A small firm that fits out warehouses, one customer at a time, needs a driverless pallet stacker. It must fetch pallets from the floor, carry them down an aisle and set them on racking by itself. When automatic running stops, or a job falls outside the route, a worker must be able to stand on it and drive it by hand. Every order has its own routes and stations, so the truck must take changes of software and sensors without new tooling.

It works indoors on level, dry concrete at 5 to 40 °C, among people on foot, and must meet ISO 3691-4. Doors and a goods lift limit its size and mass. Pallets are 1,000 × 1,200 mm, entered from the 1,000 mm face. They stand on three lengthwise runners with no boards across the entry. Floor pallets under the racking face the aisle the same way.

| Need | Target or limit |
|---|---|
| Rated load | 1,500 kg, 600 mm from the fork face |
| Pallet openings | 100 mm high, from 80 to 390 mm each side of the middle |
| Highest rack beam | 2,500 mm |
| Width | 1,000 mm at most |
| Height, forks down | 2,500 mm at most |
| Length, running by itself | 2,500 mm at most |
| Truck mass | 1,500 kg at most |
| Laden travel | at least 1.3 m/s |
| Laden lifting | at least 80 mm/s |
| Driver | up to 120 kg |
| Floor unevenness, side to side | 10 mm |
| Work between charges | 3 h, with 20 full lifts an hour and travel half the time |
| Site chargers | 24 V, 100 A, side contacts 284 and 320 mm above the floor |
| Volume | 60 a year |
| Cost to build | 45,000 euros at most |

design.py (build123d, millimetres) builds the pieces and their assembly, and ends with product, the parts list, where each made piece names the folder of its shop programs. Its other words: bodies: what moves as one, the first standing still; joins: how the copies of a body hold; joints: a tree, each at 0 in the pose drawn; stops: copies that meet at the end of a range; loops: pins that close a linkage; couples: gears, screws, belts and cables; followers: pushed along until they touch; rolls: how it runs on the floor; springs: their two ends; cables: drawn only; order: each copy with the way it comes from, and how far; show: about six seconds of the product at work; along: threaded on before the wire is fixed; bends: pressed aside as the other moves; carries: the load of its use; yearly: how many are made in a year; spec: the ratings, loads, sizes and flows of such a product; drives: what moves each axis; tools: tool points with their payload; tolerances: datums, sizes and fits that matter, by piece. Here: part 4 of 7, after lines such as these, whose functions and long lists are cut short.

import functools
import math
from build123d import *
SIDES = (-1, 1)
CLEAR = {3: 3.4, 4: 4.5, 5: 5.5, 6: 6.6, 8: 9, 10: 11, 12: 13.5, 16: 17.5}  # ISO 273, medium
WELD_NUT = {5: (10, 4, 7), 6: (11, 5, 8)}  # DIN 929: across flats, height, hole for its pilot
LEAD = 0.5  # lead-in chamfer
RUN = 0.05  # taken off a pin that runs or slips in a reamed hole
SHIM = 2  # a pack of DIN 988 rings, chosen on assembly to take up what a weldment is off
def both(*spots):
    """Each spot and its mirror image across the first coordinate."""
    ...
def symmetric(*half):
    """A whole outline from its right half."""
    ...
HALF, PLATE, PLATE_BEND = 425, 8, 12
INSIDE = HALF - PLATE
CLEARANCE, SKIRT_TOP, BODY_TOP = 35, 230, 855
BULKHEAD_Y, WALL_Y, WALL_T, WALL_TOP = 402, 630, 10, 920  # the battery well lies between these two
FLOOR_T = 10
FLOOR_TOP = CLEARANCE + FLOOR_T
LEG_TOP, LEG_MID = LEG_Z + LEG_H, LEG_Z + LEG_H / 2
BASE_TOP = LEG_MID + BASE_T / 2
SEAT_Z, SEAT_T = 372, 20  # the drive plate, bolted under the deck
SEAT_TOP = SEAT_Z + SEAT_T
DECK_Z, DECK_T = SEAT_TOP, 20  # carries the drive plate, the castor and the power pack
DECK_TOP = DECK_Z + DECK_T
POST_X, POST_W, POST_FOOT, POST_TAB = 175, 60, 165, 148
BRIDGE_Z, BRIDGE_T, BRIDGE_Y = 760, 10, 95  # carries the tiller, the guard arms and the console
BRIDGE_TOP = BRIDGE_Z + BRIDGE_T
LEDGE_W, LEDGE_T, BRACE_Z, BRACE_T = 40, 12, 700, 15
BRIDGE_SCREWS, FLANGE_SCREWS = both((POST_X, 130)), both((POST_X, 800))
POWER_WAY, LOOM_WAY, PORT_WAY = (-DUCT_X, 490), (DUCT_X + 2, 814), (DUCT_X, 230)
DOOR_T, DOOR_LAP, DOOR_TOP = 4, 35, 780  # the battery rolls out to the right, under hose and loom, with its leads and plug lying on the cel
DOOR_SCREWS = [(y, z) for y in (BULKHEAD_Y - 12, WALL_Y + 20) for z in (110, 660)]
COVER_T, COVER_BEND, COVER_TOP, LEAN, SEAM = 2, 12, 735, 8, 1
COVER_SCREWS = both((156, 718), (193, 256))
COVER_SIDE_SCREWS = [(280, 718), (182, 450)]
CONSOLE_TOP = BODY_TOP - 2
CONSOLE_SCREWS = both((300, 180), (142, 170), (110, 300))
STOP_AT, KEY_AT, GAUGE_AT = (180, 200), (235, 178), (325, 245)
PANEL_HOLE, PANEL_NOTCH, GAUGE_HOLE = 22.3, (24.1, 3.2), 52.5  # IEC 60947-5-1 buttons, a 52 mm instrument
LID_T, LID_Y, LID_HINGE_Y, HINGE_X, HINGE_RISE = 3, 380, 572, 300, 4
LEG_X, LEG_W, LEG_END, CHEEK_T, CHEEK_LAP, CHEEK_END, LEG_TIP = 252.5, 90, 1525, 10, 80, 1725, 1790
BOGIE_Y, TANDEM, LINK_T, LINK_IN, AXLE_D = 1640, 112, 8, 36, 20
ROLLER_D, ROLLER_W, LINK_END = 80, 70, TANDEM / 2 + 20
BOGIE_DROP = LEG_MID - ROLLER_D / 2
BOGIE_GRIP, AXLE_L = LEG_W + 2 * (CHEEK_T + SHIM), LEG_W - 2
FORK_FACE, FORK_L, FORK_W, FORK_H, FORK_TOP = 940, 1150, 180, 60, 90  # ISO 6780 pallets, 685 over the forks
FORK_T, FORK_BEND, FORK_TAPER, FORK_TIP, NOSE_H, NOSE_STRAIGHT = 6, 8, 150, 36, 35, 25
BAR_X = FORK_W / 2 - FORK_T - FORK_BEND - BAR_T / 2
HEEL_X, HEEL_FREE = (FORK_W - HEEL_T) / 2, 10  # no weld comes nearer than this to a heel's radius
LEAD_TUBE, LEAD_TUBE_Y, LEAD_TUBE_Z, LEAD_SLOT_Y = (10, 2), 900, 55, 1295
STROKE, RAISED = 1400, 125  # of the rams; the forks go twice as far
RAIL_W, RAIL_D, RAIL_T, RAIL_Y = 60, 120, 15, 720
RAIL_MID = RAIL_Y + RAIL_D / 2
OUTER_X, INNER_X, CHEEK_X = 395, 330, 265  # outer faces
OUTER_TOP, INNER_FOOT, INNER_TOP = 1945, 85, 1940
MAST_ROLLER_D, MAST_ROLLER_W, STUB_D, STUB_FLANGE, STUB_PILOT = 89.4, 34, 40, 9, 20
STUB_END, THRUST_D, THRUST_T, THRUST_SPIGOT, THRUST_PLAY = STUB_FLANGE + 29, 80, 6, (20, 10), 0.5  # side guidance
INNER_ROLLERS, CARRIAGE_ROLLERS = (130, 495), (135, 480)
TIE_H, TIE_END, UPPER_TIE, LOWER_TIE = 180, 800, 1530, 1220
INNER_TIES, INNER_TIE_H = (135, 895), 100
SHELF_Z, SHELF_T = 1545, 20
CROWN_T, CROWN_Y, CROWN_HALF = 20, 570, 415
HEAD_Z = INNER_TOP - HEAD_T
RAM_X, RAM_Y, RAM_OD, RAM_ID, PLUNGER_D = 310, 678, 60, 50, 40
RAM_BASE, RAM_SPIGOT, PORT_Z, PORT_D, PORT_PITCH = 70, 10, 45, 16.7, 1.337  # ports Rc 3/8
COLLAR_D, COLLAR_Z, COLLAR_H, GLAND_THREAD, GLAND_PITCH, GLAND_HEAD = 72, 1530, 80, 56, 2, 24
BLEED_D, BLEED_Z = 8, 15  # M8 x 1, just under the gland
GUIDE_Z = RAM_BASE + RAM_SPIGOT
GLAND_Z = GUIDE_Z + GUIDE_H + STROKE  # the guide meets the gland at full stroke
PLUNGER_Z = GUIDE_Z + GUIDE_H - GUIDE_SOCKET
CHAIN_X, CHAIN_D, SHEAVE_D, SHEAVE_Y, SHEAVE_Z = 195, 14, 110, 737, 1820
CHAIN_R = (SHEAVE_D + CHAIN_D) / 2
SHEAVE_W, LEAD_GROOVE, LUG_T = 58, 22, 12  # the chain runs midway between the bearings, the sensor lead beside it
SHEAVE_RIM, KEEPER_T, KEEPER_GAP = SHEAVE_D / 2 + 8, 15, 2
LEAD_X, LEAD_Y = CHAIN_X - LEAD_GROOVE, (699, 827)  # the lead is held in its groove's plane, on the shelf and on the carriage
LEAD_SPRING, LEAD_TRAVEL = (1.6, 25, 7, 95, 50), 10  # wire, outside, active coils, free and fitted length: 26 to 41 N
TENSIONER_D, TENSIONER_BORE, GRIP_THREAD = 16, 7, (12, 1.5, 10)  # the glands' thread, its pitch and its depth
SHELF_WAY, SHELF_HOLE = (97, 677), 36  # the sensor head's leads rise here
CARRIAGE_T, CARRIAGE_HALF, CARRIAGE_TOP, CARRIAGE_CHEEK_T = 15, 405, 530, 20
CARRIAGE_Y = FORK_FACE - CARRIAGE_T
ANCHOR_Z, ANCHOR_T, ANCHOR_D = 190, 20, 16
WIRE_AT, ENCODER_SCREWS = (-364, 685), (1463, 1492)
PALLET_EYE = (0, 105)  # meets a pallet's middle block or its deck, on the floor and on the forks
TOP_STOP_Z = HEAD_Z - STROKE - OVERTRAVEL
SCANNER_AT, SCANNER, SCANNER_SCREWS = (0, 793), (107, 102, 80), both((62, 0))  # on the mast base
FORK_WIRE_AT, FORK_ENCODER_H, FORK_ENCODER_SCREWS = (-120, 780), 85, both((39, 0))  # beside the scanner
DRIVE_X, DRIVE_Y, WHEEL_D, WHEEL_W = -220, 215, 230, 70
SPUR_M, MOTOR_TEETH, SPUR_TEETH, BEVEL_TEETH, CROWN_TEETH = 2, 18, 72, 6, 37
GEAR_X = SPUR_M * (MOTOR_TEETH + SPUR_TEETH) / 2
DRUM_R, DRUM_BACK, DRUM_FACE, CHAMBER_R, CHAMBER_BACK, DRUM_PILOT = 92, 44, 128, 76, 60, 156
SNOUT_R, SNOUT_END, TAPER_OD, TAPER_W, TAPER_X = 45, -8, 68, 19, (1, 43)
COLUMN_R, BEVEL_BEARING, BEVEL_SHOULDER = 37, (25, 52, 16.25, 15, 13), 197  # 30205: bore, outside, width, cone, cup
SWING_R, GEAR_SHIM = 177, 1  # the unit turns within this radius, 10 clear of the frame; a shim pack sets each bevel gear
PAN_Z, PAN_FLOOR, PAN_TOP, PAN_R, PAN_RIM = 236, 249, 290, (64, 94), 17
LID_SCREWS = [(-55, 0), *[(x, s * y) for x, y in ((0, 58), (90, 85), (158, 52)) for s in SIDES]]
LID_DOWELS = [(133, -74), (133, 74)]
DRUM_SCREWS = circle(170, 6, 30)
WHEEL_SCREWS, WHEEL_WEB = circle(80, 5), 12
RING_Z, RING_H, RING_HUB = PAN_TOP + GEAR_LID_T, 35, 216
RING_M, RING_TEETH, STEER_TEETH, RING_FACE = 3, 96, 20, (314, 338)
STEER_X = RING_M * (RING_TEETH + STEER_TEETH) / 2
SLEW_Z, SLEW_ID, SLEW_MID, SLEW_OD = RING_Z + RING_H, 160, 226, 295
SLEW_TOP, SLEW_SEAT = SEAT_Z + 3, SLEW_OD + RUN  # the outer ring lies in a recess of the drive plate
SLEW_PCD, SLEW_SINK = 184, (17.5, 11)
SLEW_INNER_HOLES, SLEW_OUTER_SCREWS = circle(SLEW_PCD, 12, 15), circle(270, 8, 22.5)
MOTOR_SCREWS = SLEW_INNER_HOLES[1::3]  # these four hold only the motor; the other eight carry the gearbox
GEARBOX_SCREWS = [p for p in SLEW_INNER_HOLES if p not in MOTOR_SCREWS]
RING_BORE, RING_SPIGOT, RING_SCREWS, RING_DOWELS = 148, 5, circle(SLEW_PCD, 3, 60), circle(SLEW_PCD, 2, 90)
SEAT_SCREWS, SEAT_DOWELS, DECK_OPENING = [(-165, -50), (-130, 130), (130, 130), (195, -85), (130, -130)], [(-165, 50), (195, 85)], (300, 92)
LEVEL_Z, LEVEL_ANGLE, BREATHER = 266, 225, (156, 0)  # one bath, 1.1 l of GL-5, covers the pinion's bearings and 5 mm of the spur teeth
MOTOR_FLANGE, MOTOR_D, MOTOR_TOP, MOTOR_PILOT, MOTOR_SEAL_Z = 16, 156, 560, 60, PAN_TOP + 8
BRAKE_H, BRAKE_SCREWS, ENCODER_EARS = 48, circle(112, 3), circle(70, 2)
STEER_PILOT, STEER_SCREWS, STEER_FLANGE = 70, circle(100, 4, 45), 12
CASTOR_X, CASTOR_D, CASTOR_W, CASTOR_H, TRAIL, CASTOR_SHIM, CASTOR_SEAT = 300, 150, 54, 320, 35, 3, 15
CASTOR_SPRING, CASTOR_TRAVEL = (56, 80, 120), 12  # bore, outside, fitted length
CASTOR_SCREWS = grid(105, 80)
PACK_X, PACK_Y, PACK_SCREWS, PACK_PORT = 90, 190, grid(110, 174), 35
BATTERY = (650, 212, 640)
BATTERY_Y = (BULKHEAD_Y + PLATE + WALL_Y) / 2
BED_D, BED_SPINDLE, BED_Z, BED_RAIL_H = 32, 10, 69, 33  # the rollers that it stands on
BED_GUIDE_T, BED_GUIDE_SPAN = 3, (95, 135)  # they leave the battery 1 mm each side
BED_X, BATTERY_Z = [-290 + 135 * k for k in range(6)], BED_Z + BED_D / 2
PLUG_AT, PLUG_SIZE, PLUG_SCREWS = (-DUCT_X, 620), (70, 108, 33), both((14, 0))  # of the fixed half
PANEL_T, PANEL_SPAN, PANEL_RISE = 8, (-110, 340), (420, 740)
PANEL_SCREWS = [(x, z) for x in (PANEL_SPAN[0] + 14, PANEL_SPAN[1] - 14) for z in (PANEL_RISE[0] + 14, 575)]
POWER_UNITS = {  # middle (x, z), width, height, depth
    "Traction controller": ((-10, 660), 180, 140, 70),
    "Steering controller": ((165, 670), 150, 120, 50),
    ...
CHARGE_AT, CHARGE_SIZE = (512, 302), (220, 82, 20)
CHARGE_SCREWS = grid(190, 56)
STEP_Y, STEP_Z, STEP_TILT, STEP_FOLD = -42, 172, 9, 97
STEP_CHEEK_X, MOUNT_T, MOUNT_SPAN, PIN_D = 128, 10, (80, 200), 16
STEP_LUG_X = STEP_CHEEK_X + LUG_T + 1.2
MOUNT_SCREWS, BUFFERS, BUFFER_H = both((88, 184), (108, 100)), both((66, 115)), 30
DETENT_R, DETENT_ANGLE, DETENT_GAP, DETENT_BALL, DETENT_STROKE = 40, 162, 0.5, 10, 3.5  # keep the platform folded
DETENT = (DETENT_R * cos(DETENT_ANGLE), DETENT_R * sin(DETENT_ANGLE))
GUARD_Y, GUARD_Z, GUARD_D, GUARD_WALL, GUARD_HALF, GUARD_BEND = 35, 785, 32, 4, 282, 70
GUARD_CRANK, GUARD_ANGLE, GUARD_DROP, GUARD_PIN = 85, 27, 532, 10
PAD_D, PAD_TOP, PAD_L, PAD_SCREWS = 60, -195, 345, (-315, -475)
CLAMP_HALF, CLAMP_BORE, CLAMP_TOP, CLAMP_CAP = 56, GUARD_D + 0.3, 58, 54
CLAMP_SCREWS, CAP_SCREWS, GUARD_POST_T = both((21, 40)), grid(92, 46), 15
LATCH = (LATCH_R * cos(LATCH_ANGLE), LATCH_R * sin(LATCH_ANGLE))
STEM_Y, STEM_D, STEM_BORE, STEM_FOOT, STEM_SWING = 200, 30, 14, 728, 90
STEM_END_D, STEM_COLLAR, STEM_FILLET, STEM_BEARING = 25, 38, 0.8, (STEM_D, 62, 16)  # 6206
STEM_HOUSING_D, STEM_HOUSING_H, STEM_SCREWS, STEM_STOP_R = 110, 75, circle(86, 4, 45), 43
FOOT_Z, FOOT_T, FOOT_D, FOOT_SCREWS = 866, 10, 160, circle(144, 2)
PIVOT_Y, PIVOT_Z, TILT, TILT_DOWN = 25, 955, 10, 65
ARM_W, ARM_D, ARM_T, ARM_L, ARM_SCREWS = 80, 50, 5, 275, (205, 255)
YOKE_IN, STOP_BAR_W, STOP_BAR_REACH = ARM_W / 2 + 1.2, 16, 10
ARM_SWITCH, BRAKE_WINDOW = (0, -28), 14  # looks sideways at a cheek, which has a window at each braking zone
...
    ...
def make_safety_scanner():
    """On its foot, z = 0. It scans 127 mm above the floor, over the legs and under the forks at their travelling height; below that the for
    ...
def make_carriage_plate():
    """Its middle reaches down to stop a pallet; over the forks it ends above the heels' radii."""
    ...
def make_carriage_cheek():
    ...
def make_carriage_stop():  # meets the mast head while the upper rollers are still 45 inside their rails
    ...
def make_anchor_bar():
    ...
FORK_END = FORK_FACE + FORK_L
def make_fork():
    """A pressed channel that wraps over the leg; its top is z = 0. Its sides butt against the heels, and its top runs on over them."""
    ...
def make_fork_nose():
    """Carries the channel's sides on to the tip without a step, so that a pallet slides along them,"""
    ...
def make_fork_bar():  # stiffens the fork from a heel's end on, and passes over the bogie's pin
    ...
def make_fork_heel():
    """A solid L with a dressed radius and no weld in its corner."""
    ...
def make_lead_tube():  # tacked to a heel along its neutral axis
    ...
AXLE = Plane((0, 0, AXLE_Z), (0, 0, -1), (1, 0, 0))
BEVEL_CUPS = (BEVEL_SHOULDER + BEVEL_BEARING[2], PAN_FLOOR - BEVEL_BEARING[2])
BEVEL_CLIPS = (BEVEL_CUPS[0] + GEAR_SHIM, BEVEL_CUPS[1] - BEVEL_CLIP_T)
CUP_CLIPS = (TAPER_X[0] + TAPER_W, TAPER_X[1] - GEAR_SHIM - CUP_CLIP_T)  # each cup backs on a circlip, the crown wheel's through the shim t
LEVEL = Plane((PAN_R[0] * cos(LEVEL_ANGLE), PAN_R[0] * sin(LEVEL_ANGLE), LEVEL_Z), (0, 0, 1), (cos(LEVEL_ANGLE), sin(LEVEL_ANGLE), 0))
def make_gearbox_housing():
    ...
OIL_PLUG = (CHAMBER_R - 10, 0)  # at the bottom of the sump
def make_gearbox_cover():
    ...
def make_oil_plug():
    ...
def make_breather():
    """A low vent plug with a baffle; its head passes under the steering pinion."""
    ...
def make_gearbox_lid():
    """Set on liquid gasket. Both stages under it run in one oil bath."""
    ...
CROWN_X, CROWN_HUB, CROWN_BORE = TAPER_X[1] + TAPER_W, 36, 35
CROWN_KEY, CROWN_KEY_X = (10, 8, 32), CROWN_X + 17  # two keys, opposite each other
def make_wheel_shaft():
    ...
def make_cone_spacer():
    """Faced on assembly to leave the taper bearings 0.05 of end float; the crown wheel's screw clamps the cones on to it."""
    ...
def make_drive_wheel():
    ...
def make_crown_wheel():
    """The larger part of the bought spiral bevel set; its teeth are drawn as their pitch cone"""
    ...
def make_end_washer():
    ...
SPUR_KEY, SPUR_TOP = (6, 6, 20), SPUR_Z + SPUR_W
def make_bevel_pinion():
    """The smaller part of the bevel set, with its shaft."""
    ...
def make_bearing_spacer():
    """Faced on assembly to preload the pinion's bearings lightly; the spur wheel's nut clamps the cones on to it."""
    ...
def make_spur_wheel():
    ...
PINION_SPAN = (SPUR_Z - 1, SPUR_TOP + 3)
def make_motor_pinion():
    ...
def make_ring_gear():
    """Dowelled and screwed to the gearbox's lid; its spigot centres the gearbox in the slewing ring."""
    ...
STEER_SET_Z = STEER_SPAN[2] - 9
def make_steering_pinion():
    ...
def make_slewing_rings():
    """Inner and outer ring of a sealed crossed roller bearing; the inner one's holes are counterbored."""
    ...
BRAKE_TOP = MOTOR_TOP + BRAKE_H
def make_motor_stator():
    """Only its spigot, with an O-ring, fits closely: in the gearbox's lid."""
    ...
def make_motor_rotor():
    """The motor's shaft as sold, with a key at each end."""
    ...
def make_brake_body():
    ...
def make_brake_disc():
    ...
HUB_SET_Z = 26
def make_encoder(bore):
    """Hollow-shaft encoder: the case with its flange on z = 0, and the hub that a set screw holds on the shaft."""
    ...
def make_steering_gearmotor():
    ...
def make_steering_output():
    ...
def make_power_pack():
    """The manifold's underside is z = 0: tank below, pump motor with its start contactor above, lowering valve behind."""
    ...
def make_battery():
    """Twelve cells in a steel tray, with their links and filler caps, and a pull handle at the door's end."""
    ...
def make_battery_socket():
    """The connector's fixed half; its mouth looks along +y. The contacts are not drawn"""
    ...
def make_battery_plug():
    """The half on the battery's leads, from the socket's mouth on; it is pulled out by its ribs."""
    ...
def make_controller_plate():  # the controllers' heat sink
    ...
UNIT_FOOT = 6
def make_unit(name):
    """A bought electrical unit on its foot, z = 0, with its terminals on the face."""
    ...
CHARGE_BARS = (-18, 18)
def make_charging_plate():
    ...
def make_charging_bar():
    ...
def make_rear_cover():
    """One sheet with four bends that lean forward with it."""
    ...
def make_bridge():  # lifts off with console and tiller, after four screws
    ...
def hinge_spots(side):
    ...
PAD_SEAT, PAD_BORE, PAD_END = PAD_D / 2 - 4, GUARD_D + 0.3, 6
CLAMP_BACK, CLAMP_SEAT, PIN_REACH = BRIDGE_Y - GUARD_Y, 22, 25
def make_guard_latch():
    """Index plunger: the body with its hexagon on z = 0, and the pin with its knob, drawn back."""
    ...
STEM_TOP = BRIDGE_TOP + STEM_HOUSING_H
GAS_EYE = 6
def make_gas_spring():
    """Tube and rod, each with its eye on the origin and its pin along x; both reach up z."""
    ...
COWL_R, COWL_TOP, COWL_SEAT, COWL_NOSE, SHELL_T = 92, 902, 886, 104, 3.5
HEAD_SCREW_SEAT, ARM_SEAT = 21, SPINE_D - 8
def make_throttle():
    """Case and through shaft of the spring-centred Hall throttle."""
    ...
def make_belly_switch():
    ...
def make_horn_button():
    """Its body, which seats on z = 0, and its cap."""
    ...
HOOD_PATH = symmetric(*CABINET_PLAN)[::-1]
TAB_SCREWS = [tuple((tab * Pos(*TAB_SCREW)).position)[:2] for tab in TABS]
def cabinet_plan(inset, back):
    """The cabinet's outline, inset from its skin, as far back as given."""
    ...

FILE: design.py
def make_cabinet_hood():
    low, high = CABINET_SPAN
    with BuildPart() as hood:
        with BuildSketch(Plane.XY.offset(low)):
            bent(HOOD_PATH, HOOD_T, SHEET_BEND)
        extrude(amount=high - low)
        with BuildSketch(Plane.XZ.offset(-CABINET_Y)):
            with Locations((0, SCREEN_Z)):
                RectangleRounded(*SCREEN_CUT, 3)
                with Locations(*SCREEN_STUDS):
                    Circle(CLEAR[4] / 2)
        extrude(amount=-HOOD_T, mode=Mode.SUBTRACT)
        drill(Plane.YZ.offset(CABINET_HALF), 6.5, 2 * CABINET_HALF, *HOOD_SCREWS)
        with BuildSketch(Plane.YZ.offset(CABINET_HALF)):
            with Locations(RESET_AT):
                Circle(PANEL_HOLE / 2)
                Rectangle(PANEL_NOTCH[0] - PANEL_HOLE / 2, PANEL_NOTCH[1], align=(Align.MIN, Align.CENTER))
        extrude(amount=-HOOD_T, mode=Mode.SUBTRACT)
        drill(Plane.YZ.offset(CABINET_HALF), PANEL_HOLE, HOOD_T, SIDE_STOP_AT)
    return hood.part


def make_hood_tab():
    """Welded inside the hood's lower edge; a screw from below holds the tray's floor up to it."""
    w, d, t = TAB
    with BuildPart() as tab:
        with BuildSketch():
            outline(*symmetric((w / 2, HOOD_T), (w / 2, HOOD_T + d, 5)))
            holes(5, TAB_SCREW)
        extrude(amount=t)
    return tab.part

def make_cabinet_roof():  # closed: every lead to the mast leaves by the tray's back
    with BuildPart() as roof:
        with BuildSketch():
            cabinet_plan(HOOD_T, WALL_Y - 1)
        extrude(amount=-TRAY_T)
    return roof.part


def make_cabinet_tray():
    """Back and bottom of the cabinet, with a flange at each side for the hood."""
    low, high, half = CABINET_SPAN[0], CABINET_SPAN[1] - TRAY_T - 1, CABINET_HALF - HOOD_T
    bend = SHEET_BEND + TRAY_T
    with BuildPart() as tray:
        with BuildSketch(Plane.XY.offset(low + bend + 6)):
            bent([(half, WALL_Y - TRAY_FLANGE), (half, WALL_Y), (-half, WALL_Y), (-half, WALL_Y - TRAY_FLANGE)], TRAY_T, SHEET_BEND)
        extrude(amount=high - low - bend - 6)
        with BuildSketch(Plane.YZ):
            bent([(WALL_Y - TRAY_FLANGE - 10, low), (WALL_Y, low), (WALL_Y, low + bend + 6)], TRAY_T, SHEET_BEND)
        extrude(amount=half - bend - 4, both=True)
        with BuildSketch(Plane.XY.offset(low)):
            cabinet_plan(HOOD_T + 1, WALL_Y - TRAY_FLANGE - 10)
            holes(SERVICE_HOLE, SERVICE_AT, *both(FLANK_WAY))
            holes(CLEAR[5], *FLANK_SCREWS)
            holes(6.5, *TAB_SCREWS)
            with Locations(*[(x, 520) for x in (-260, -240, -220, -200, 200, 220, 240, 260)]):
                SlotOverall(70, 6, rotation=90, mode=Mode.SUBTRACT)  # vents
        extrude(amount=TRAY_T)
        back = Plane.XZ.offset(-TRAY_Y)
        drill(back, CLEAR[8], TRAY_T, *TRAY_SCREWS)
        drill(back, WELD_NUT[5][2], TRAY_T, *[p for name in CABINET_UNITS for p in unit_screws(name)])
        drill(back, CLEAR[3], TRAY_T, *[(BOARD_AT[0] + x, BOARD_AT[1] + z) for x, z in BOARD_HOLES])
        drill(back, 40, TRAY_T, TRAY_LOOM, TRAY_SENSORS, TRAY_MAST)
        drill(Plane.YZ.offset(half), WELD_NUT[5][2], 2 * half, *HOOD_SCREWS)
    return tray.part


SCREEN_RISE, SCREEN_GLASS = 6, (214, 174)


def make_screen():
    """The bezel seats on z = 0."""
    (w, h), (a, b) = SCREEN, SCREEN_CUT
    with BuildPart() as screen:
        block(-w / 2, w / 2, -h / 2, h / 2, 0, SCREEN_RISE, 6)
        chamfer(screen.edges().group_by(Axis.Z)[-1], 2)
        block(1 - a / 2, a / 2 - 1, 1 - b / 2, b / 2 - 1, -44, 0, 4)
        rod(4, -10, 0, *SCREEN_STUDS)
        block(-SCREEN_GLASS[0] / 2, SCREEN_GLASS[0] / 2, -SCREEN_GLASS[1] / 2, SCREEN_GLASS[1] / 2, SCREEN_RISE - 3, SCREEN_RISE, mode=Mode.SUBTRACT)
    return screen.part


def make_screen_glass():
    with BuildPart() as glass:
        Box(*[size - 3 for size in SCREEN_GLASS], 2, align=ON_FLOOR)
    return glass.part


def make_interface_board():
    with BuildPart() as board:
        with BuildSketch():
            RectangleRounded(*BOARD[:2], 3)
            holes(3.2, *BOARD_HOLES)
        extrude(amount=BOARD[2])
    return board.part


def make_sensor_plate():
    with BuildPart() as plate:
        with BuildSketch():
            outline(*symmetric((135, WALL_Y, 8), (135, CROWN_Y, 10), (62, CROWN_Y - 20, 10), (58, SENSOR_REAR, 15)))
            holes(CLEAR[10], *SENSOR_SCREWS)
            holes(CLEAR[5], *[(CAMERA_AT[0] + x, CAMERA_AT[1]) for x, _ in CAMERA_SCREWS])
        extrude(amount=SENSOR_T)
        with Locations(*[Location((x, LIDAR_Y + y, 0), (180, 0, 0)) for x, y in LIDAR_SCREWS]):
            CounterSinkHole(CLEAR[6] / 2, 6.8, counter_sink_angle=90)
    return plate.part


LIDAR_BODY = 138


def make_lidar_body():
    """Blue housing that narrows towards its foot on z = 0; its sockets face right."""
    with BuildPart() as body:
        for z, w, r in ((0, 108, 16), (50, 112, 18), (105, 126, 30), (LIDAR_BODY, 126, 32)):
            with BuildSketch(Plane.XY.offset(z)):
                RectangleRounded(w, w, r)
        loft(ruled=True)
        drill(Plane.XY.offset(12), 6, 12, *LIDAR_SCREWS)
        rod(16, 50, 70, (-20, 25), (20, 25), plane=Plane.YZ)
        block(-25, 25, -70, -58, 90, 100, mode=Mode.SUBTRACT)  # window of the status lamps
    return body.part


def make_lidar_head():
    return turned((0, 0), (62, 0), (62, 16, 4), (42, 24), (42, 84, 3), (39, 98, 8), (0, 98))


LAMP_DROP = 42


def make_lamp_bracket():
    x, y = LAMP_AT
    with BuildPart() as bracket:
        with BuildSketch():
            outline((x - 30, y - 14, 8), (x + 30, y - 14, 8), (x - 15, WALL_Y - 10, 8), (x - 85, WALL_Y - 10, 8), (x - 85, CROWN_Y, 8))
            holes(CLEAR[8], LAMP_AT, *LAMP_SCREWS)
        extrude(amount=-SENSOR_T)
    return bracket.part


def make_lamp_yoke():
    with BuildPart() as yoke:
        with BuildSketch(Plane.XZ):
            bent([(61, -LAMP_DROP - 10), (61, 0), (-61, 0), (-61, -LAMP_DROP - 10)], 3, 3)
        extrude(amount=12, both=True)
        rod(8, 0, 16)
    return yoke.part


def make_lamp():
    """A finned LED spot that shines along +z; the yoke holds it on the x axis."""
    with BuildPart() as lamp:
        block(-58, 58, -30, 30, 0, 26, 10)
        block(-58, 58, -18, 18, -26, 0, 4)
        for x in range(-40, 41, 16):
            block(x - 4, x + 4, -18, 18, -26, -12, mode=Mode.SUBTRACT)
    return lamp.part


def make_lamp_lens():
    with BuildPart() as lens:
        block(-55, 55, -27, 27, 26, 31, 8)
        fillet(lens.edges().group_by(Axis.Z)[-1], 3)
    return lens.part


def make_camera():
    """Safety camera: it hangs from z = 0 and looks down along -y."""
    with BuildPart() as camera:
        with BuildSketch(Plane.YZ):
            outline((-26, 0), (26, 0), (26, -52, 5), (0, -52, 5), (-26, -22, 5))
        extrude(amount=40, both=True)
        lenses = Plane((0, -13, -37), (1, 0, 0), (0, -30, -26))
        rod(20, -2, 4, (-20, 0), (20, 0), plane=lenses)
        drill(Plane.XY, 5, CAMERA_THREAD, *CAMERA_SCREWS)
    return camera.part


def make_antenna():
    """A low dome on a hollow stud, through which its coaxial lead leaves; it seats on z = 0."""
    r = ANTENNA_STUD / 2
    return turned((0, -CROWN_T), (r, -CROWN_T), (r, 0), (25, 0), (23, 24, 10), (0, 24))


# ================================================================ Places

def outward(side):
    return RIGHT if side > 0 else LEFT


def up(z):
    return Pos(0, 0, z)


def on(frame, spots, z=0, way=UP):
    return [frame * Pos(x, y, z) * way for x, y in spots]


def put(piece, *places):
    return [place * piece for place in places]


ORIGIN, LIFTED, CARRIED = Pos(0, 0, 0), up(RAISED), up(2 * RAISED)
DRIVE = Pos(DRIVE_X, DRIVE_Y, 0)
HUB = DRIVE * AXLE.location
BEVEL = DRIVE * Pos(GEAR_X, 0, 0) * Rot(0, 0, 180 / SPUR_TEETH)
STEERER = DRIVE * Pos(STEER_X, 0, 0)
STEER_SHAFT = STEERER * Rot(0, 0, 90 + 180 / STEER_TEETH)
CASTOR = Pos(CASTOR_X, DRIVE_Y, CASTOR_H)
PACK = Pos(PACK_X, PACK_Y, DECK_TOP)
PANEL, TRAY = Pos(0, BULKHEAD_Y, 0) * AFT, Pos(0, TRAY_Y, 0) * AFT
CHARGER = Plane((-HALF, *CHARGE_AT), (0, 1, 0), (-1, 0, 0)).location
PLUG = Plane((PLUG_AT[0], BULKHEAD_Y + PLATE, PLUG_AT[1]), (-1, 0, 0), (0, 1, 0)).location
PLUG_MOUTH = PLUG * Pos(0, PLUG_SIZE[1] / 2, 0)
HINGE = Pos(0, STEP_Y, STEP_Z)
STEP = HINGE * Rot(-STEP_TILT, 0, 0)
GUARD = Pos(0, GUARD_Y, GUARD_Z)
STEM = Pos(0, STEM_Y, 0)
PIVOT = STEM * Pos(0, PIVOT_Y, PIVOT_Z)
ARM = PIVOT * Rot(TILT, 0, 0)
THROTTLE = ARM * up(THROTTLE_Z)
GAS_LOW, GAS_HIGH = (PIVOT * Pos(GAS_X, *GAS_FOOT)).position, (ARM * Pos(GAS_X, *GAS_HEAD)).position
GAS_WAY = (GAS_HIGH - GAS_LOW).normalized()
GAS_STUDS = [Pos(*p) * Pos(-GAS_EYE / 2, 0, 0) * RIGHT for p in (GAS_LOW, GAS_HIGH)]
SCREEN_AT = Pos(0, CABINET_Y, SCREEN_Z) * AFT
BOARD_FRAME = TRAY * Pos(*BOARD_AT, 0)
LIDAR = Pos(0, LIDAR_Y, OUTER_TOP + SENSOR_T + LIDAR_LIFT)
LAMP_FOOT = Pos(*LAMP_AT, OUTER_TOP - CROWN_T)
LAMP = LAMP_FOOT * up(LAMP_DROP) * Rot(90 + LAMP_TILT, 0, 0)
RAMS = [Pos(s * RAM_X, RAM_Y, FLOOR_TOP) for s in SIDES]
GLANDS = [ram * up(GLAND_Z) for ram in RAMS]
SHEAVES = [LIFTED * Pos(s * CHAIN_X, SHEAVE_Y, SHEAVE_Z) * outward(-s) for s in SIDES]
SHEAVE_FACES = (-SHEAVE_W / 2, SHEAVE_W / 2)
SHEAVE_LUGS = [LIFTED * Pos(s * (CHAIN_X - z - k * (SHIM + LUG_T / 2)), SHEAVE_Y, SHEAVE_Z) for s in SIDES for k, z in zip(SIDES, SHEAVE_FACES)]
STEP_LUGS = [HINGE * Pos(s * (STEP_LUG_X + LUG_T / 2), 0, 0) for s in SIDES]
SHEAVE_PINS = [p * up(SHEAVE_FACES[1] + 2 * SHIM + LUG_T) for p in SHEAVES]
STUBS = [lift * Pos(s * x, RAIL_MID, z) * outward(s) for lift, x, heights in ((LIFTED, INNER_X, INNER_ROLLERS), (CARRIED, CHEEK_X, CARRIAGE_ROLLERS)) for s in SIDES for z in heights]
ANCHOR_SEATS = [(Pos(s * CHAIN_X, SHEAVE_Y - CHAIN_R, SHELF_Z), SHELF_T) for s in SIDES] + [(CARRIED * Pos(s * CHAIN_X, SHEAVE_Y + CHAIN_R, ANCHOR_Z), ANCHOR_T) for s in SIDES]
ANCHOR_RISE = 22
BOGIES = [Pos(s * LEG_X, BOGIE_Y, LEG_MID) for s in SIDES]
BOGIE_PINS = [bogie * outward(s) * up(BOGIE_GRIP / 2) for s, bogie in zip(SIDES, BOGIES)]
ROLLERS = [bogie * Pos(0, s * TANDEM / 2, -BOGIE_DROP) * RIGHT for bogie in BOGIES for s in SIDES]
FORKS = [CARRIED * Pos(s * LEG_X, 0, 0) for s in SIDES]
STEP_PINS = [HINGE * outward(s) * up(STEP_LUG_X + LUG_T) for s in SIDES]
TILLER_PIN = PIVOT * LEFT * up(YOKE_IN + LUG_T)
HINGES = [Pos(s * HINGE_X, LID_HINGE_Y, BODY_TOP + LID_T) for s in SIDES]
CONSOLE = up(CONSOLE_TOP)
RESET = Pos(CABINET_HALF, *RESET_AT) * RIGHT
STOP_BUTTONS = [CONSOLE * Pos(*STOP_AT), Pos(CABINET_HALF, *SIDE_STOP_AT) * RIGHT]
HORN_BUTTON = ARM * Pos(0, SPINE_D, HORN_Z) * FORE
TILLER_SWITCH = ARM * Pos(ARM_W / 2 - ARM_T, *ARM_SWITCH) * LEFT
TENSIONER = Pos(LEAD_X, LEAD_Y[0], SHELF_Z)
CAMERAS = [Pos(*CAMERA_AT, OUTER_TOP), Pos(*FORK_CAMERA, SHELF_Z) * Rot(0, 0, 180), *[Pos(s * FLANK_CAMERA[0], FLANK_CAMERA[1], CABINET_SPAN[0]) * Rot(0, 0, 90 * s) for s in SIDES]]
FORK_LEAD_X = LEG_X - FORK_W / 2 - LEAD_TUBE[0] / 2
GUARD_LATCH = GUARD * Pos(CLAMP_HALF, *LATCH) * RIGHT
BED = [Pos(x, BATTERY_Y, BED_Z) * AFT for x in BED_X]
PORT_OUT = RAM_OD / 2 + 1.5
COLLARS = [ram * up(COLLAR_Z) * Rot(0, 0, 90 + 90 * s) for s, ram in zip(SIDES, RAMS)]  # their bleed plugs face inboard
DETENTS = [HINGE * Pos(s * (STEP_CHEEK_X + LUG_T + DETENT_GAP), *DETENT) * outward(-s) for s in SIDES]
PAD_SEATS = [GUARD * Pos(s * GUARD_HALF - PAD_SEAT, -GUARD_CRANK, z) * LEFT for s in SIDES for z in PAD_SCREWS]
CABINET_SPOTS = [p for name in CABINET_UNITS for p in unit_screws(name)]
WELD_NUTS = [*on(up(BODY_TOP), hinge_spots(1) + hinge_spots(-1), 0, DOWN), *on(TRAY, CABINET_SPOTS, -TRAY_T, DOWN),
             *[Pos(s * (CABINET_HALF - HOOD_T - TRAY_T), y, z) * outward(-s) for s in SIDES for y, z in HOOD_SCREWS]]

# Screws and nuts in metal go in with medium thread-locker, which also seals those in the gearbox's lid, except those of the covers; taper threads with sealant
SCREWS = {
    "Axle set screw": ("ISO4026 M4x10", [bogie * Pos(x * (LINK_IN + LINK_T / 2), s * (LINK_END - 0.01), -BOGIE_DROP) * Rot(-90 * s, 0, 0) for bogie in BOGIES for s in SIDES for x in SIDES]),
    "Castor screw": ("ISO4762 M10x25", on(CASTOR, CASTOR_SCREWS, -8, DOWN)),
    "Ram screw": ("ISO4762 M12x25", [ram * up(-FLOOR_T) * DOWN for ram in RAMS]),
    "Guide screw": ("ISO4762 M12x35", [LIFTED * ram * up(GUIDE_Z + GUIDE_POCKET) * DOWN for ram in RAMS]),
    "Plunger screw": ("ISO4762 M12x60", on(LIFTED, both((RAM_X, RAM_Y)), INNER_TOP)),
    "Height encoder screw": ("ISO7380 M8x16", [Pos(-OUTER_X - PLATE, WIRE_AT[1], z) * LEFT for z in ENCODER_SCREWS]),
    "Crown wheel screw": ("ISO4762 M12x25", [HUB * up(CROWN_X + CROWN_HUB + 6)]),
    "Gearbox cover screw": ("ISO4762 M6x20", on(HUB, DRUM_SCREWS, DRUM_FACE + 8)),
    "Gearbox lid screw": ("ISO10642 M8x30", on(DRIVE, LID_SCREWS, RING_Z - 0.14)),
    "Wheel screw": ("ISO4762 M10x25", on(HUB, WHEEL_SCREWS, -WHEEL_W / 2, DOWN)),
    "Ring gear screw": ("ISO10642 M8x45", on(DRIVE, RING_SCREWS, SLEW_Z - 0.14)),
    "Gearbox screw": ("ISO4762 M10x70", on(DRIVE, GEARBOX_SCREWS, SLEW_TOP - SLEW_SINK[1])),
    "Motor screw": ("ISO4762 M10x70", on(DRIVE, MOTOR_SCREWS, SLEW_TOP + MOTOR_FLANGE)),
    "Drive plate screw": ("ISO4762 M12x40", on(DRIVE, SEAT_SCREWS, SEAT_Z, DOWN)),
    "Brake screw": ("ISO4762 M6x60", on(DRIVE, BRAKE_SCREWS, BRAKE_TOP)),
    "Motor encoder screw": ("ISO4762 M4x10", on(DRIVE, ENCODER_EARS, BRAKE_TOP + 3)),
    "Hub set screw": ("ISO4026 M3x5", [DRIVE * Pos(0, -11, BRAKE_TOP + HUB_SET_Z) * AFT, STEM * Pos(0, -STEM_END_D / 2 - 5, BRIDGE_Z - HUB_SET_Z) * AFT]),
    "Sheave set screw": ("ISO4026 M6x16", [lug * up(-(25 - RUN) / 2 - 16) * DOWN for lug in SHEAVE_LUGS]),
    "Platform set screw": ("ISO4026 M6x16", [lug * up((PIN_D - RUN) / 2 + 16) for lug in STEP_LUGS]),
    "Slewing screw": ("ISO4762 M10x45", on(DRIVE, SLEW_OUTER_SCREWS, SEAT_TOP)),
    "Pinion set screw": ("ISO4026 M6x8", [STEER_SHAFT * Pos(-20.5, 0, STEER_SET_Z) * LEFT]),
    "Steering motor screw": ("ISO4762 M6x25", on(STEERER, STEER_SCREWS, SEAT_TOP + STEER_FLANGE)),
    "Power pack screw": ("ISO4762 M8x25", on(PACK, PACK_SCREWS, 12)),
    "Controller screw": ("ISO4762 M5x12", on(PANEL, [p for name in POWER_UNITS for p in unit_screws(name)], PANEL_T + UNIT_FOOT)),
    "Controller plate screw": ("ISO4762 M8x16", on(PANEL, PANEL_SCREWS, PANEL_T)),
    "Plug screw": ("ISO4762 M6x40", on(PLUG, PLUG_SCREWS, PLUG_SIZE[2])),
    "Charging plate screw": ("ISO4762 M6x20", on(CHARGER, CHARGE_SCREWS, CHARGE_SIZE[2] - 7)),
    "Door screw": ("ISO7380 M8x12", [Pos(HALF + DOOR_T, y, z) * RIGHT for y, z in DOOR_SCREWS]),
    "Bridge screw": ("ISO4762 M8x20", on(ORIGIN, BRIDGE_SCREWS, BRIDGE_Z - PLATE, DOWN) + [Pos(x, BULKHEAD_Y + PLATE, z) * FORE for x, z in FLANGE_SCREWS]),
    "Stem housing screw": ("ISO4762 M8x25", on(STEM, STEM_SCREWS, BRIDGE_Z, DOWN)),
    "Pillar screw": ("ISO4762 M6x20", on(ORIGIN, CONSOLE_SCREWS, BRIDGE_Z, DOWN)),
    "Console screw": ("ISO7380 M6x12", on(CONSOLE, CONSOLE_SCREWS, 1)),
    "Tiller sensor screw": ("ISO4762 M4x10", on(STEM, ENCODER_EARS, BRIDGE_Z - 3, DOWN)),
    "Cowl screw": ("ISO4762 M5x20", on(STEM, FOOT_SCREWS, COWL_SEAT)),
    "Arm screw": ("ISO4762 M6x20", [ARM * Pos(0, ARM_SEAT + 1, z) * FORE for z in ARM_SCREWS]),
    "Head screw": ("TAPPING 3.9x45", [ARM * Pos(x, HEAD_SCREW_SEAT, z) * FORE for x, z in HEAD_SCREWS]),
    "Cover screw": ("ISO7380 M6x12", [cover_face(z).location * Pos(x, 0, 0) for x, z in COVER_SCREWS] + [Pos(s * (INSIDE + COVER_T), y, z) * outward(s) for s in SIDES for y, z in COVER_SIDE_SCREWS]),
    "Guard bracket screw": ("ISO4762 M8x50", [GUARD * Pos(x, CLAMP_SEAT, z) * AFT for x, z in CLAMP_SCREWS]),
    "Guard cap screw": ("ISO4762 M6x60", on(GUARD, CAP_SCREWS, 7 - CLAMP_CAP, DOWN)),
    "Pad screw": ("ISO7380 M4x16", [p * up(1) for p in PAD_SEATS]),
    "Platform mount screw": ("ISO4762 M8x20", on(AFT, MOUNT_SCREWS, MOUNT_T)),
    "Mast guard screw": ("ISO7380 M6x12", on(Pos(0, WALL_Y - LID_T, 0) * AFT, GUARD_SCREWS)),
    "Hinge screw": ("ISO7380 M5x10", on(up(BODY_TOP + LID_T), hinge_spots(1), 2)),
    "Lid screw": ("ISO7380 M5x10", on(up(BODY_TOP + LID_T), hinge_spots(-1), 2)),
    "Cabinet screw": ("ISO4762 M8x12", on(TRAY, TRAY_SCREWS)),
    "Cabinet unit screw": ("ISO4762 M5x16", on(TRAY, CABINET_SPOTS, UNIT_FOOT)),
    "Standoff screw": ("ISO4762 M3x8", on(BOARD_FRAME, BOARD_HOLES, -TRAY_T, DOWN)),
    "Board screw": ("ISO4762 M3x6", on(BOARD_FRAME, BOARD_HOLES, STANDOFF_H + BOARD[2])),
    "Hood screw": ("ISO7380 M5x10", [Pos(s * CABINET_HALF, y, z) * outward(s) for s in SIDES for y, z in HOOD_SCREWS]),
    "Tab screw": ("ISO7380 M5x10", on(ORIGIN, TAB_SCREWS, CABINET_SPAN[0], DOWN)),
    "Base screw": ("ISO4762 M6x16", on(ORIGIN, BASE_SCREWS, BASE_TOP + UNIT_FOOT)),
    "Lidar screw": ("ISO10642 M6x25", on(Pos(0, LIDAR_Y, 0), LIDAR_SCREWS, OUTER_TOP + 0.08, DOWN)),
    "Camera screw": ("ISO4762 M5x12", on(CAMERAS[0], CAMERA_SCREWS, SENSOR_T) + on(ORIGIN, FLANK_SCREWS, CABINET_SPAN[0] + TRAY_T)),
    "Fork camera screw": ("ISO4762 M5x30", on(ORIGIN, FORK_CAMERA_SCREWS, SHELF_Z + SHELF_T)),
    "Sensor plate screw": ("ISO4762 M10x20", on(ORIGIN, SENSOR_SCREWS, OUTER_TOP + SENSOR_T)),
    "Lamp bracket screw": ("ISO4762 M8x20", on(ORIGIN, LAMP_SCREWS, OUTER_TOP - CROWN_T - SENSOR_T, DOWN)),
}


def screws(name):
    return put(make_screw(SCREWS[name][0]), *SCREWS[name][1])


def unit(name):
    frame = PANEL * up(PANEL_T) if name in POWER_UNITS else TRAY
    return frame * Pos(*{**POWER_UNITS, **CABINET_UNITS}[name][0], 0)


if __name__ == "__main__":
    b6204, b6206, b6305, b30205 = make_ball_bearing(20, 47, 14), make_ball_bearing(*STEM_BEARING, 1), make_ball_bearing(25, 62, 17), make_pinion_bearing()
    bed_roller, guard_latch, horn_button = make_bed_roller(), make_guard_latch(), make_horn_button()
    taper, mast_roller, slewing, gas_spring = make_taper_bearing(), make_mast_roller(), make_slewing_rings(), make_gas_spring()
    motor_encoder, tiller_sensor, throttle, belly_switch, detent = make_encoder(12), make_encoder(STEM_END_D), make_throttle(), make_belly_switch(), make_detent()
    roller_bearings = [p * up(z) for p in ROLLERS for z in (-ROLLER_W / 2, ROLLER_W / 2 - 14)]
    sheave_bearings = [p * up(z) for p in SHEAVES for z in (SHEAVE_FACES[0], SHEAVE_FACES[1] - 17)]
    axle_bearings = [HUB * up(TAPER_X[0] + TAPER_W) * DOWN, HUB * up(TAPER_X[1])]
    bevel_bearings = [BEVEL * up(BEVEL_CUPS[0]) * DOWN, BEVEL * up(BEVEL_CUPS[1])]
    stem_bearings = [STEM * up(z) for z in (BRIDGE_TOP, STEM_TOP - STEM_BEARING[2])]
    assembly = Compound(children=[
        ORIGIN * make_skirt(),  # Skirt-1
        Pos(-HALF, 0, 0) * make_left_side(),  # Left side-1
        Pos(INSIDE, 0, 0) * make_right_side(),  # Right side-1
        up(CLEARANCE) * make_floor(),  # Floor-1
        Pos(0, BULKHEAD_Y, 0) * make_bulkhead(),  # Bulkhead-1
        Pos(0, WALL_Y, 0) * make_front_wall(),  # Front wall-1
        Pos(-BATTERY[0] / 2 - 1 - PLATE, 0, FLOOR_TOP) * make_battery_stop(),  # Battery stop-1
        *put(make_bed_rail(), Pos(0, BULKHEAD_Y + 1.5 * PLATE, 0), Pos(0, WALL_Y - PLATE / 2, 0)),  # Bed rail
        *put(make_battery_guide(), Pos(0, BULKHEAD_Y + PLATE + BED_GUIDE_T / 2, 0), Pos(0, WALL_Y - BED_GUIDE_T / 2, 0)),  # Battery guide
        up(LEG_MID) * make_mast_base(),  # Mast base-1
        up(DECK_Z) * make_deck(),  # Deck-1
        *put(make_castor_web(), *[Pos(CASTOR_X + s * 80, DRIVE_Y, 0) for s in SIDES]),  # Castor web
        CASTOR * up(CASTOR_SHIM) * make_castor_seat(),  # Castor seat-1
        Pos(-POST_X, 0, 0) * make_left_post(),  # Left post-1
        Pos(POST_X, 0, 0) * make_right_post(),  # Right post-1
        *put(make_side_rib(), Pos(-INSIDE, 0, 0), Pos(INSIDE - PLATE, 0, 0)),  # Side rib
        up(BRIDGE_Z - LEDGE_T) * make_ledge(),  # Ledge-1
        *put(make_leg(), up(LEG_MID) * Rot(0, 180, 0), up(LEG_MID)),  # Leg
        *put(make_leg_cheek(), *[Pos(s * LEG_X + k * (LEG_W + CHEEK_T) / 2, 0, LEG_MID) for s in SIDES for k in SIDES]),  # Leg cheek
        *put(make_leg_nose(), *[Pos(s * LEG_X, 0, LEG_MID) for s in SIDES]),  # Leg nose
        *put(make_outer_rail(), *[Pos(s * OUTER_X, RAIL_MID, LEG_TOP) * Rot(0, 0, 90 * s) for s in SIDES]),  # Outer rail
        *put(make_mast_brace(), up(BRACE_Z) * Rot(0, 180, 0), up(BRACE_Z)),  # Mast brace
        up(LOWER_TIE) * make_lower_tie(),  # Lower tie-1
        up(UPPER_TIE) * make_upper_tie(),  # Upper tie-1
        up(SHELF_Z) * make_shelf(),  # Shelf-1
        up(OUTER_TOP - CROWN_T) * make_mast_crown(),  # Mast crown-1

        *put(make_bogie_link(), *[bogie * Pos(s * (LINK_IN + LINK_T / 2), 0, 0) for bogie in BOGIES for s in SIDES]),  # Bogie link
        *put(make_bogie_pin(), *BOGIE_PINS),  # Bogie pin
        *put(make_circlip(AXLE_D), *[p * up(-BOGIE_GRIP - 0.2) * DOWN for p in BOGIE_PINS]),  # Bogie circlip
        *put(ring(AXLE_D, 28, SHIM), *[p * up(z) for p in BOGIE_PINS for z in (-SHIM, -BOGIE_GRIP)]),  # Bogie shim

        *put(make_roller_axle(), *ROLLERS),  # Roller axle
        *screws("Axle set screw"),  # Axle set screw
        *put(make_load_roller(), *ROLLERS),  # Load roller
        *put(b6204[0], *roller_bearings),  # Roller bearing inner
        *put(b6204[1], *roller_bearings),  # Roller bearing outer
        *put(ring(AXLE_D, 28, 1), *[p * up(z) for p in ROLLERS for z in (-LINK_IN, LINK_IN - 1)]),  # Roller shim
        CASTOR * make_castor_shim(),  # Castor shim-1
        CASTOR * make_castor_plate(),  # Castor plate-1
        CASTOR * up(CASTOR_FLANGE) * ring(*CASTOR_SPRING),  # Castor spring-1
        CASTOR * make_castor_slider(),  # Castor slider-1
        CASTOR * make_castor_fork(),  # Castor fork-1
        CASTOR * Pos(0, -TRAIL, CASTOR_D / 2 - CASTOR_H) * RIGHT * make_castor_wheel(),  # Castor wheel-1
        *screws("Castor screw"),  # Castor screw

        *put(make_ram_base(), *RAMS),  # Ram base
        *put(make_ram_tube(), *[ram * up(RAM_BASE) for ram in RAMS]),  # Ram tube
        *put(make_ram_collar(), *COLLARS),  # Ram collar
        *put(make_taper_plug(BLEED_D, 8), *[p * Pos(COLLAR_D / 2 - LEAD, 0, BLEED_Z) * RIGHT for p in COLLARS]),  # Bleed plug
        *put(make_ram_gland(), *GLANDS),  # Ram gland
        *put(make_o_ring(46, 2.5), *[p * up(GLAND_O_RING) for p in GLANDS]),  # Gland O-ring
        *put(make_lip_seal(PLUNGER_D, 50, 7.3), *[p * up(GLAND_SEAL + SEAL_GROOVE) * DOWN for p in GLANDS]),  # Rod seal
        *put(make_wiper(), *[p * up(GLAND_WIPER) for p in GLANDS]),  # Wiper
        *put(make_plunger(), *[LIFTED * ram * up(PLUNGER_Z) for ram in RAMS]),  # Plunger
        *put(make_plunger_guide(), *[LIFTED * ram * up(GUIDE_Z) for ram in RAMS]),  # Plunger guide
        *screws("Guide screw"),  # Guide screw
        *screws("Ram screw"),  # Ram screw
        *screws("Plunger screw"),  # Plunger screw
        *put(make_port_fitting(False), *[ram * up(PORT_Z) * outward(-s) * up(PORT_OUT) for s, ram in zip(SIDES, RAMS)]),  # Port fitting
        RAMS[1] * up(PORT_Z) * RIGHT * up(PORT_OUT) * make_port_fitting(True),  # Port elbow-1
        RAMS[0] * up(PORT_Z) * LEFT * up(PORT_OUT - 3) * make_taper_plug(PORT_D, 14),  # Port plug-1

        *put(make_inner_rail(), *[LIFTED * Pos(s * INNER_X, RAIL_MID, INNER_FOOT) * Rot(0, 0, 90 * s) for s in SIDES]),  # Inner rail
        *put(make_inner_tie(), *[LIFTED * Pos(0, RAIL_Y, z) for z in INNER_TIES]),  # Inner tie
        LIFTED * up(HEAD_Z) * make_mast_head(),  # Mast head-1
        *put(make_head_gusset(), *[LIFTED * Pos(s * (INNER_X - RAIL_W + LUG_T / 2), 0, HEAD_Z) for s in SIDES]),  # Head gusset
        *put(make_sheave_lug(), *SHEAVE_LUGS),  # Sheave lug
        LIFTED * Pos(CHAIN_X - SHEAVE_W / 2 - SHIM + KEEPER_T / 2, SHEAVE_Y, SHEAVE_Z) * make_lead_keeper(),  # Lead keeper-1
        *put(make_sheave(), *SHEAVES),  # Sheave
        *put(b6305[0], *sheave_bearings),  # Sheave bearing inner
        *put(b6305[1], *sheave_bearings),  # Sheave bearing outer
        *put(make_sheave_spacer(), *[p * up(SHEAVE_FACES[0] + 17) for p in SHEAVES]),  # Sheave spacer
        *screws("Sheave set screw"),  # Sheave set screw
        *put(ring(25, 35, SHIM), *[p * up(z) for p in SHEAVES for z in (SHEAVE_FACES[0] - SHIM, SHEAVE_FACES[1], SHEAVE_FACES[1] + SHIM + LUG_T)]),  # Sheave shim
        *put(make_sheave_pin(), *SHEAVE_PINS),  # Sheave pin
        *put(make_circlip(25), *[p * up(-SHEAVE_GRIP - 0.2) * DOWN for p in SHEAVE_PINS]),  # Sheave circlip
        *put(make_roller_stub(), *STUBS),  # Roller stub
        *put(mast_roller[0], *[p * up(STUB_FLANGE) for p in STUBS]),  # Mast roller inner
        *put(mast_roller[1], *[p * up(STUB_FLANGE) for p in STUBS]),  # Mast roller
        *put(make_circlip(STUB_D), *[p * up(STUB_FLANGE + 23) for p in STUBS]),  # Roller circlip
        *put(ring(THRUST_SPIGOT[0] + 0.1, 28, SHIM), *[p * up(STUB_END) for p in STUBS]),  # Thrust shim
        *put(make_thrust_pad(), *STUBS),  # Thrust pad
        *put(make_chain_anchor(), *[p * up(t + ANCHOR_RISE) for p, t in ANCHOR_SEATS]),  # Chain anchor
        *put(make_nut(ANCHOR_D, 24, 14.8), *[p * way for p, t in ANCHOR_SEATS for way in (up(t), DOWN)]),  # Anchor nut
        Pos(-OUTER_X, WIRE_AT[1], sum(ENCODER_SCREWS) / 2) * make_height_encoder(),  # Height encoder-1
        *screws("Height encoder screw"),  # Height encoder screw
        Pos(*FORK_WIRE_AT, BASE_TOP) * make_fork_encoder(),  # Fork encoder-1
        Pos(*SCANNER_AT, BASE_TOP) * make_safety_scanner(),  # Safety scanner-1
        *screws("Base screw"),  # Base screw
        TENSIONER * make_lead_tensioner(),  # Lead tensioner-1
        TENSIONER * up(-LEAD_SPRING[4]) * make_lead_spring(),  # Lead spring-1
        TENSIONER * up(TENSIONER_CLIP) * make_circlip(TENSIONER_D),  # Tensioner circlip-1
        *put(make_cable_gland(), TENSIONER * up(TENSIONER_FOOT) * DOWN, CARRIED * Pos(LEAD_X, LEAD_Y[1], ANCHOR_Z + ANCHOR_T)),  # Cable gland
        Pos(*SHELF_WAY, SHELF_Z + SHELF_T) * make_grommet(SHELF_HOLE, SHELF_HOLE - 6, SHELF_T),  # Shelf trim-1

        CARRIED * Pos(0, CARRIAGE_Y, 0) * make_carriage_plate(),  # Carriage plate-1
        *put(make_carriage_cheek(), *[CARRIED * Pos(s * (CHEEK_X - CARRIAGE_CHEEK_T / 2), 0, 0) for s in SIDES]),  # Carriage cheek
        CARRIED * up(TOP_STOP_Z) * make_carriage_stop(),  # Carriage stop-1
        CARRIED * up(ANCHOR_Z) * make_anchor_bar(),  # Anchor bar-1
        *put(make_fork(), *[p * up(FORK_TOP) for p in FORKS]),  # Fork
        *put(make_fork_nose(), *[p * up(FORK_TOP - FORK_T) for p in FORKS]),  # Fork nose
        *put(make_fork_bar(), *[p * Pos(s * BAR_X, 0, 0) for p in FORKS for s in SIDES]),  # Fork bar
        *put(make_fork_heel(), *[p * Pos(s * HEEL_X, 0, 0) for p in FORKS for s in SIDES]),  # Fork heel
        *put(make_lead_tube(), *[CARRIED * Pos(s * FORK_LEAD_X, LEAD_TUBE_Y, LEAD_TUBE_Z) * FORE for s in SIDES]),  # Lead tube
        *put(make_barrel_sensor(8), *[p * Pos(0, FORK_END - 3 - FORK_T, FORK_TOP - FORK_T - NOSE_H / 2) * AFT for p in FORKS], CARRIED * Pos(PALLET_EYE[0], CARRIAGE_Y, PALLET_EYE[1]) * AFT),  # Photocell

        DRIVE * up(SEAT_Z) * make_drive_plate(),  # Drive plate-1
        *put(make_dowel(10, 30), *on(DRIVE, SEAT_DOWELS, SEAT_TOP - 18)),  # Drive plate dowel
        *screws("Drive plate screw"),  # Drive plate screw
        DRIVE * make_gearbox_housing(),  # Gearbox housing-1
        DRIVE * LEVEL.location * up(-LEAD) * make_taper_plug(12, 10),  # Level plug-1
        *put(make_bore_circlip(TAPER_OD), *[HUB * up(x) for x in CUP_CLIPS]),  # Cup circlip
        HUB * up(TAPER_X[1] - GEAR_SHIM) * ring(55, TAPER_OD - 0.2, GEAR_SHIM),  # Crown shim-1
        *put(taper[0], *axle_bearings),  # Axle bearing cone
        *put(taper[1], *axle_bearings),  # Axle bearing cup
        HUB * up(SNOUT_END) * make_lip_seal(50, TAPER_OD, 8),  # Axle seal-1
        HUB * make_wheel_shaft(),  # Wheel shaft-1
        HUB * up(TAPER_X[0] + TAPER_W) * make_cone_spacer(),  # Cone spacer-1
        *put(make_key(*CROWN_KEY), *[HUB * Pos(s * (CROWN_BORE / 2 - 5), 0, CROWN_KEY_X) * outward(s) for s in SIDES]),  # Crown key
        HUB * make_crown_wheel(),  # Crown wheel-1
        HUB * up(CROWN_X + CROWN_HUB) * make_end_washer(),  # End washer-1
        *screws("Crown wheel screw"),  # Crown wheel screw
        HUB * up(DRUM_FACE) * make_gearbox_cover(),  # Gearbox cover-1
        HUB * up(DRUM_FACE - 5) * make_o_ring(151, 3),  # Cover O-ring-1
        HUB * Pos(*OIL_PLUG, DRUM_FACE + 8) * make_oil_plug(),  # Oil plug-1
        *screws("Gearbox cover screw"),  # Gearbox cover screw
        HUB * make_drive_wheel(),  # Drive wheel-1
        *screws("Wheel screw"),  # Wheel screw
        BEVEL * make_bevel_pinion(),  # Bevel pinion-1
        *put(b30205[0], *bevel_bearings),  # Pinion bearing inner
        *put(b30205[1], *bevel_bearings),  # Pinion bearing outer
        BEVEL * up(BEVEL_SHOULDER + BEVEL_BEARING[3]) * make_bearing_spacer(),  # Bearing spacer-1
        BEVEL * up(BEVEL_CUPS[0]) * ring(42, BEVEL_BEARING[1] - 0.2, GEAR_SHIM),  # Pinion shim-1
        *put(make_bore_circlip(BEVEL_BEARING[1]), *[BEVEL * up(z) for z in BEVEL_CLIPS]),  # Bore circlip
        BEVEL * Pos(6.5, 0, SPUR_TOP - 15) * RIGHT * make_key(*SPUR_KEY),  # Spur key-1
        BEVEL * make_spur_wheel(),  # Spur wheel-1
        BEVEL * up(SPUR_TOP) * make_nut(16, 24, 8),  # Spur nut-1
        *put(make_dowel(8, 24), *on(DRIVE, LID_DOWELS, PAN_TOP - 12), *on(DRIVE, RING_DOWELS, RING_Z - 12)),  # Lid dowel
        DRIVE * up(PAN_TOP) * make_gearbox_lid(),  # Gearbox lid-1
        *screws("Gearbox lid screw"),  # Gearbox lid screw
        DRIVE * Pos(*BREATHER, RING_Z) * make_breather(),  # Breather-1
        DRIVE * make_ring_gear(),  # Ring gear-1
        *screws("Ring gear screw"),  # Ring gear screw
        *screws("Gearbox screw"),  # Gearbox screw
        DRIVE * up(SLEW_Z) * slewing[0],  # Slewing inner ring-1
        DRIVE * up(SLEW_Z) * slewing[1],  # Slewing outer ring-1
        *screws("Slewing screw"),  # Slewing screw
        DRIVE * make_motor_stator(),  # Traction motor-1
        DRIVE * make_motor_rotor(),  # Traction rotor-1
        DRIVE * up(MOTOR_SEAL_Z) * make_o_ring(MOTOR_PILOT - 4, 2.5),  # Motor O-ring-1
        DRIVE * make_motor_pinion(),  # Motor pinion-1
        DRIVE * up(PINION_SPAN[0]) * DOWN * make_circlip(16),  # Pinion circlip-1
        *screws("Motor screw"),  # Motor screw
        DRIVE * up(MOTOR_TOP) * make_brake_body(),  # Brake-1
        DRIVE * up(MOTOR_TOP) * make_brake_disc(),  # Brake disc-1
        *screws("Brake screw"),  # Brake screw
        DRIVE * up(BRAKE_TOP) * motor_encoder[0],  # Motor encoder-1
        DRIVE * up(BRAKE_TOP) * motor_encoder[1],  # Motor encoder hub-1
        *screws("Motor encoder screw"),  # Motor encoder screw
        *screws("Hub set screw"),  # Hub set screw
        STEERER * make_steering_gearmotor(),  # Steering gearmotor-1
        STEER_SHAFT * make_steering_output(),  # Steering output-1
        STEER_SHAFT * make_steering_pinion(),  # Steering pinion-1
        *screws("Pinion set screw"),  # Pinion set screw
        *screws("Steering motor screw"),  # Steering motor screw
        PACK * make_power_pack(),  # Power pack-1
        *screws("Power pack screw"),  # Power pack screw

        *put(bed_roller[0], *BED),  # Bed spindle
        *put(bed_roller[1], *BED),  # Bed roller
        Pos(0, BATTERY_Y, BATTERY_Z) * make_battery(),  # Battery-1
        Pos(HALF, 0, 0) * make_battery_door(),  # Battery door-1
        *put(make_door_stop(), *[Pos(0, BATTERY_Y + s * 80, BATTERY_Z + 10) for s in SIDES]),  # Door stop
        *screws("Door screw"),  # Door screw
        *put(make_edge_trim(PLATE), *on(PANEL, (POWER_WAY, LOOM_WAY), -PLATE)),  # Bulkhead trim
        Pos(LOOM_WAY[0], WALL_Y, LOOM_WAY[1]) * FORE * make_edge_trim(WALL_T),  # Wall trim-1
        PLUG * make_battery_socket(),  # Battery socket-1
        PLUG_MOUTH * make_battery_plug(),  # Battery plug-1
        *screws("Plug screw"),  # Plug screw
        PANEL * make_controller_plate(),  # Controller plate-1
        unit("Traction controller") * make_unit("Traction controller"),  # Traction controller-1
        unit("Steering controller") * make_unit("Steering controller"),  # Steering controller-1
        unit("Converter") * make_unit("Converter"),  # Converter-1
        unit("Fuse block") * make_unit("Fuse block"),  # Fuse block-1
        unit("Main contactor") * make_unit("Main contactor"),  # Main contactor-1
        unit("Charge contactor") * make_unit("Charge contactor"),  # Charge contactor-1
        unit("Horn") * make_unit("Horn"),  # Horn-1
        *screws("Controller screw"),  # Controller screw
        *screws("Controller plate screw"),  # Controller plate screw
        CHARGER * make_charging_plate(),  # Charging plate-1
        *put(make_charging_bar(), *[CHARGER * Pos(0, y, 0) for y in CHARGE_BARS]),  # Charging bar
        *screws("Charging plate screw"),  # Charging plate screw

        ORIGIN * make_rear_cover(),  # Rear cover-1
        *screws("Cover screw"),  # Cover screw
        up(BRIDGE_Z) * make_bridge(),  # Bridge-1
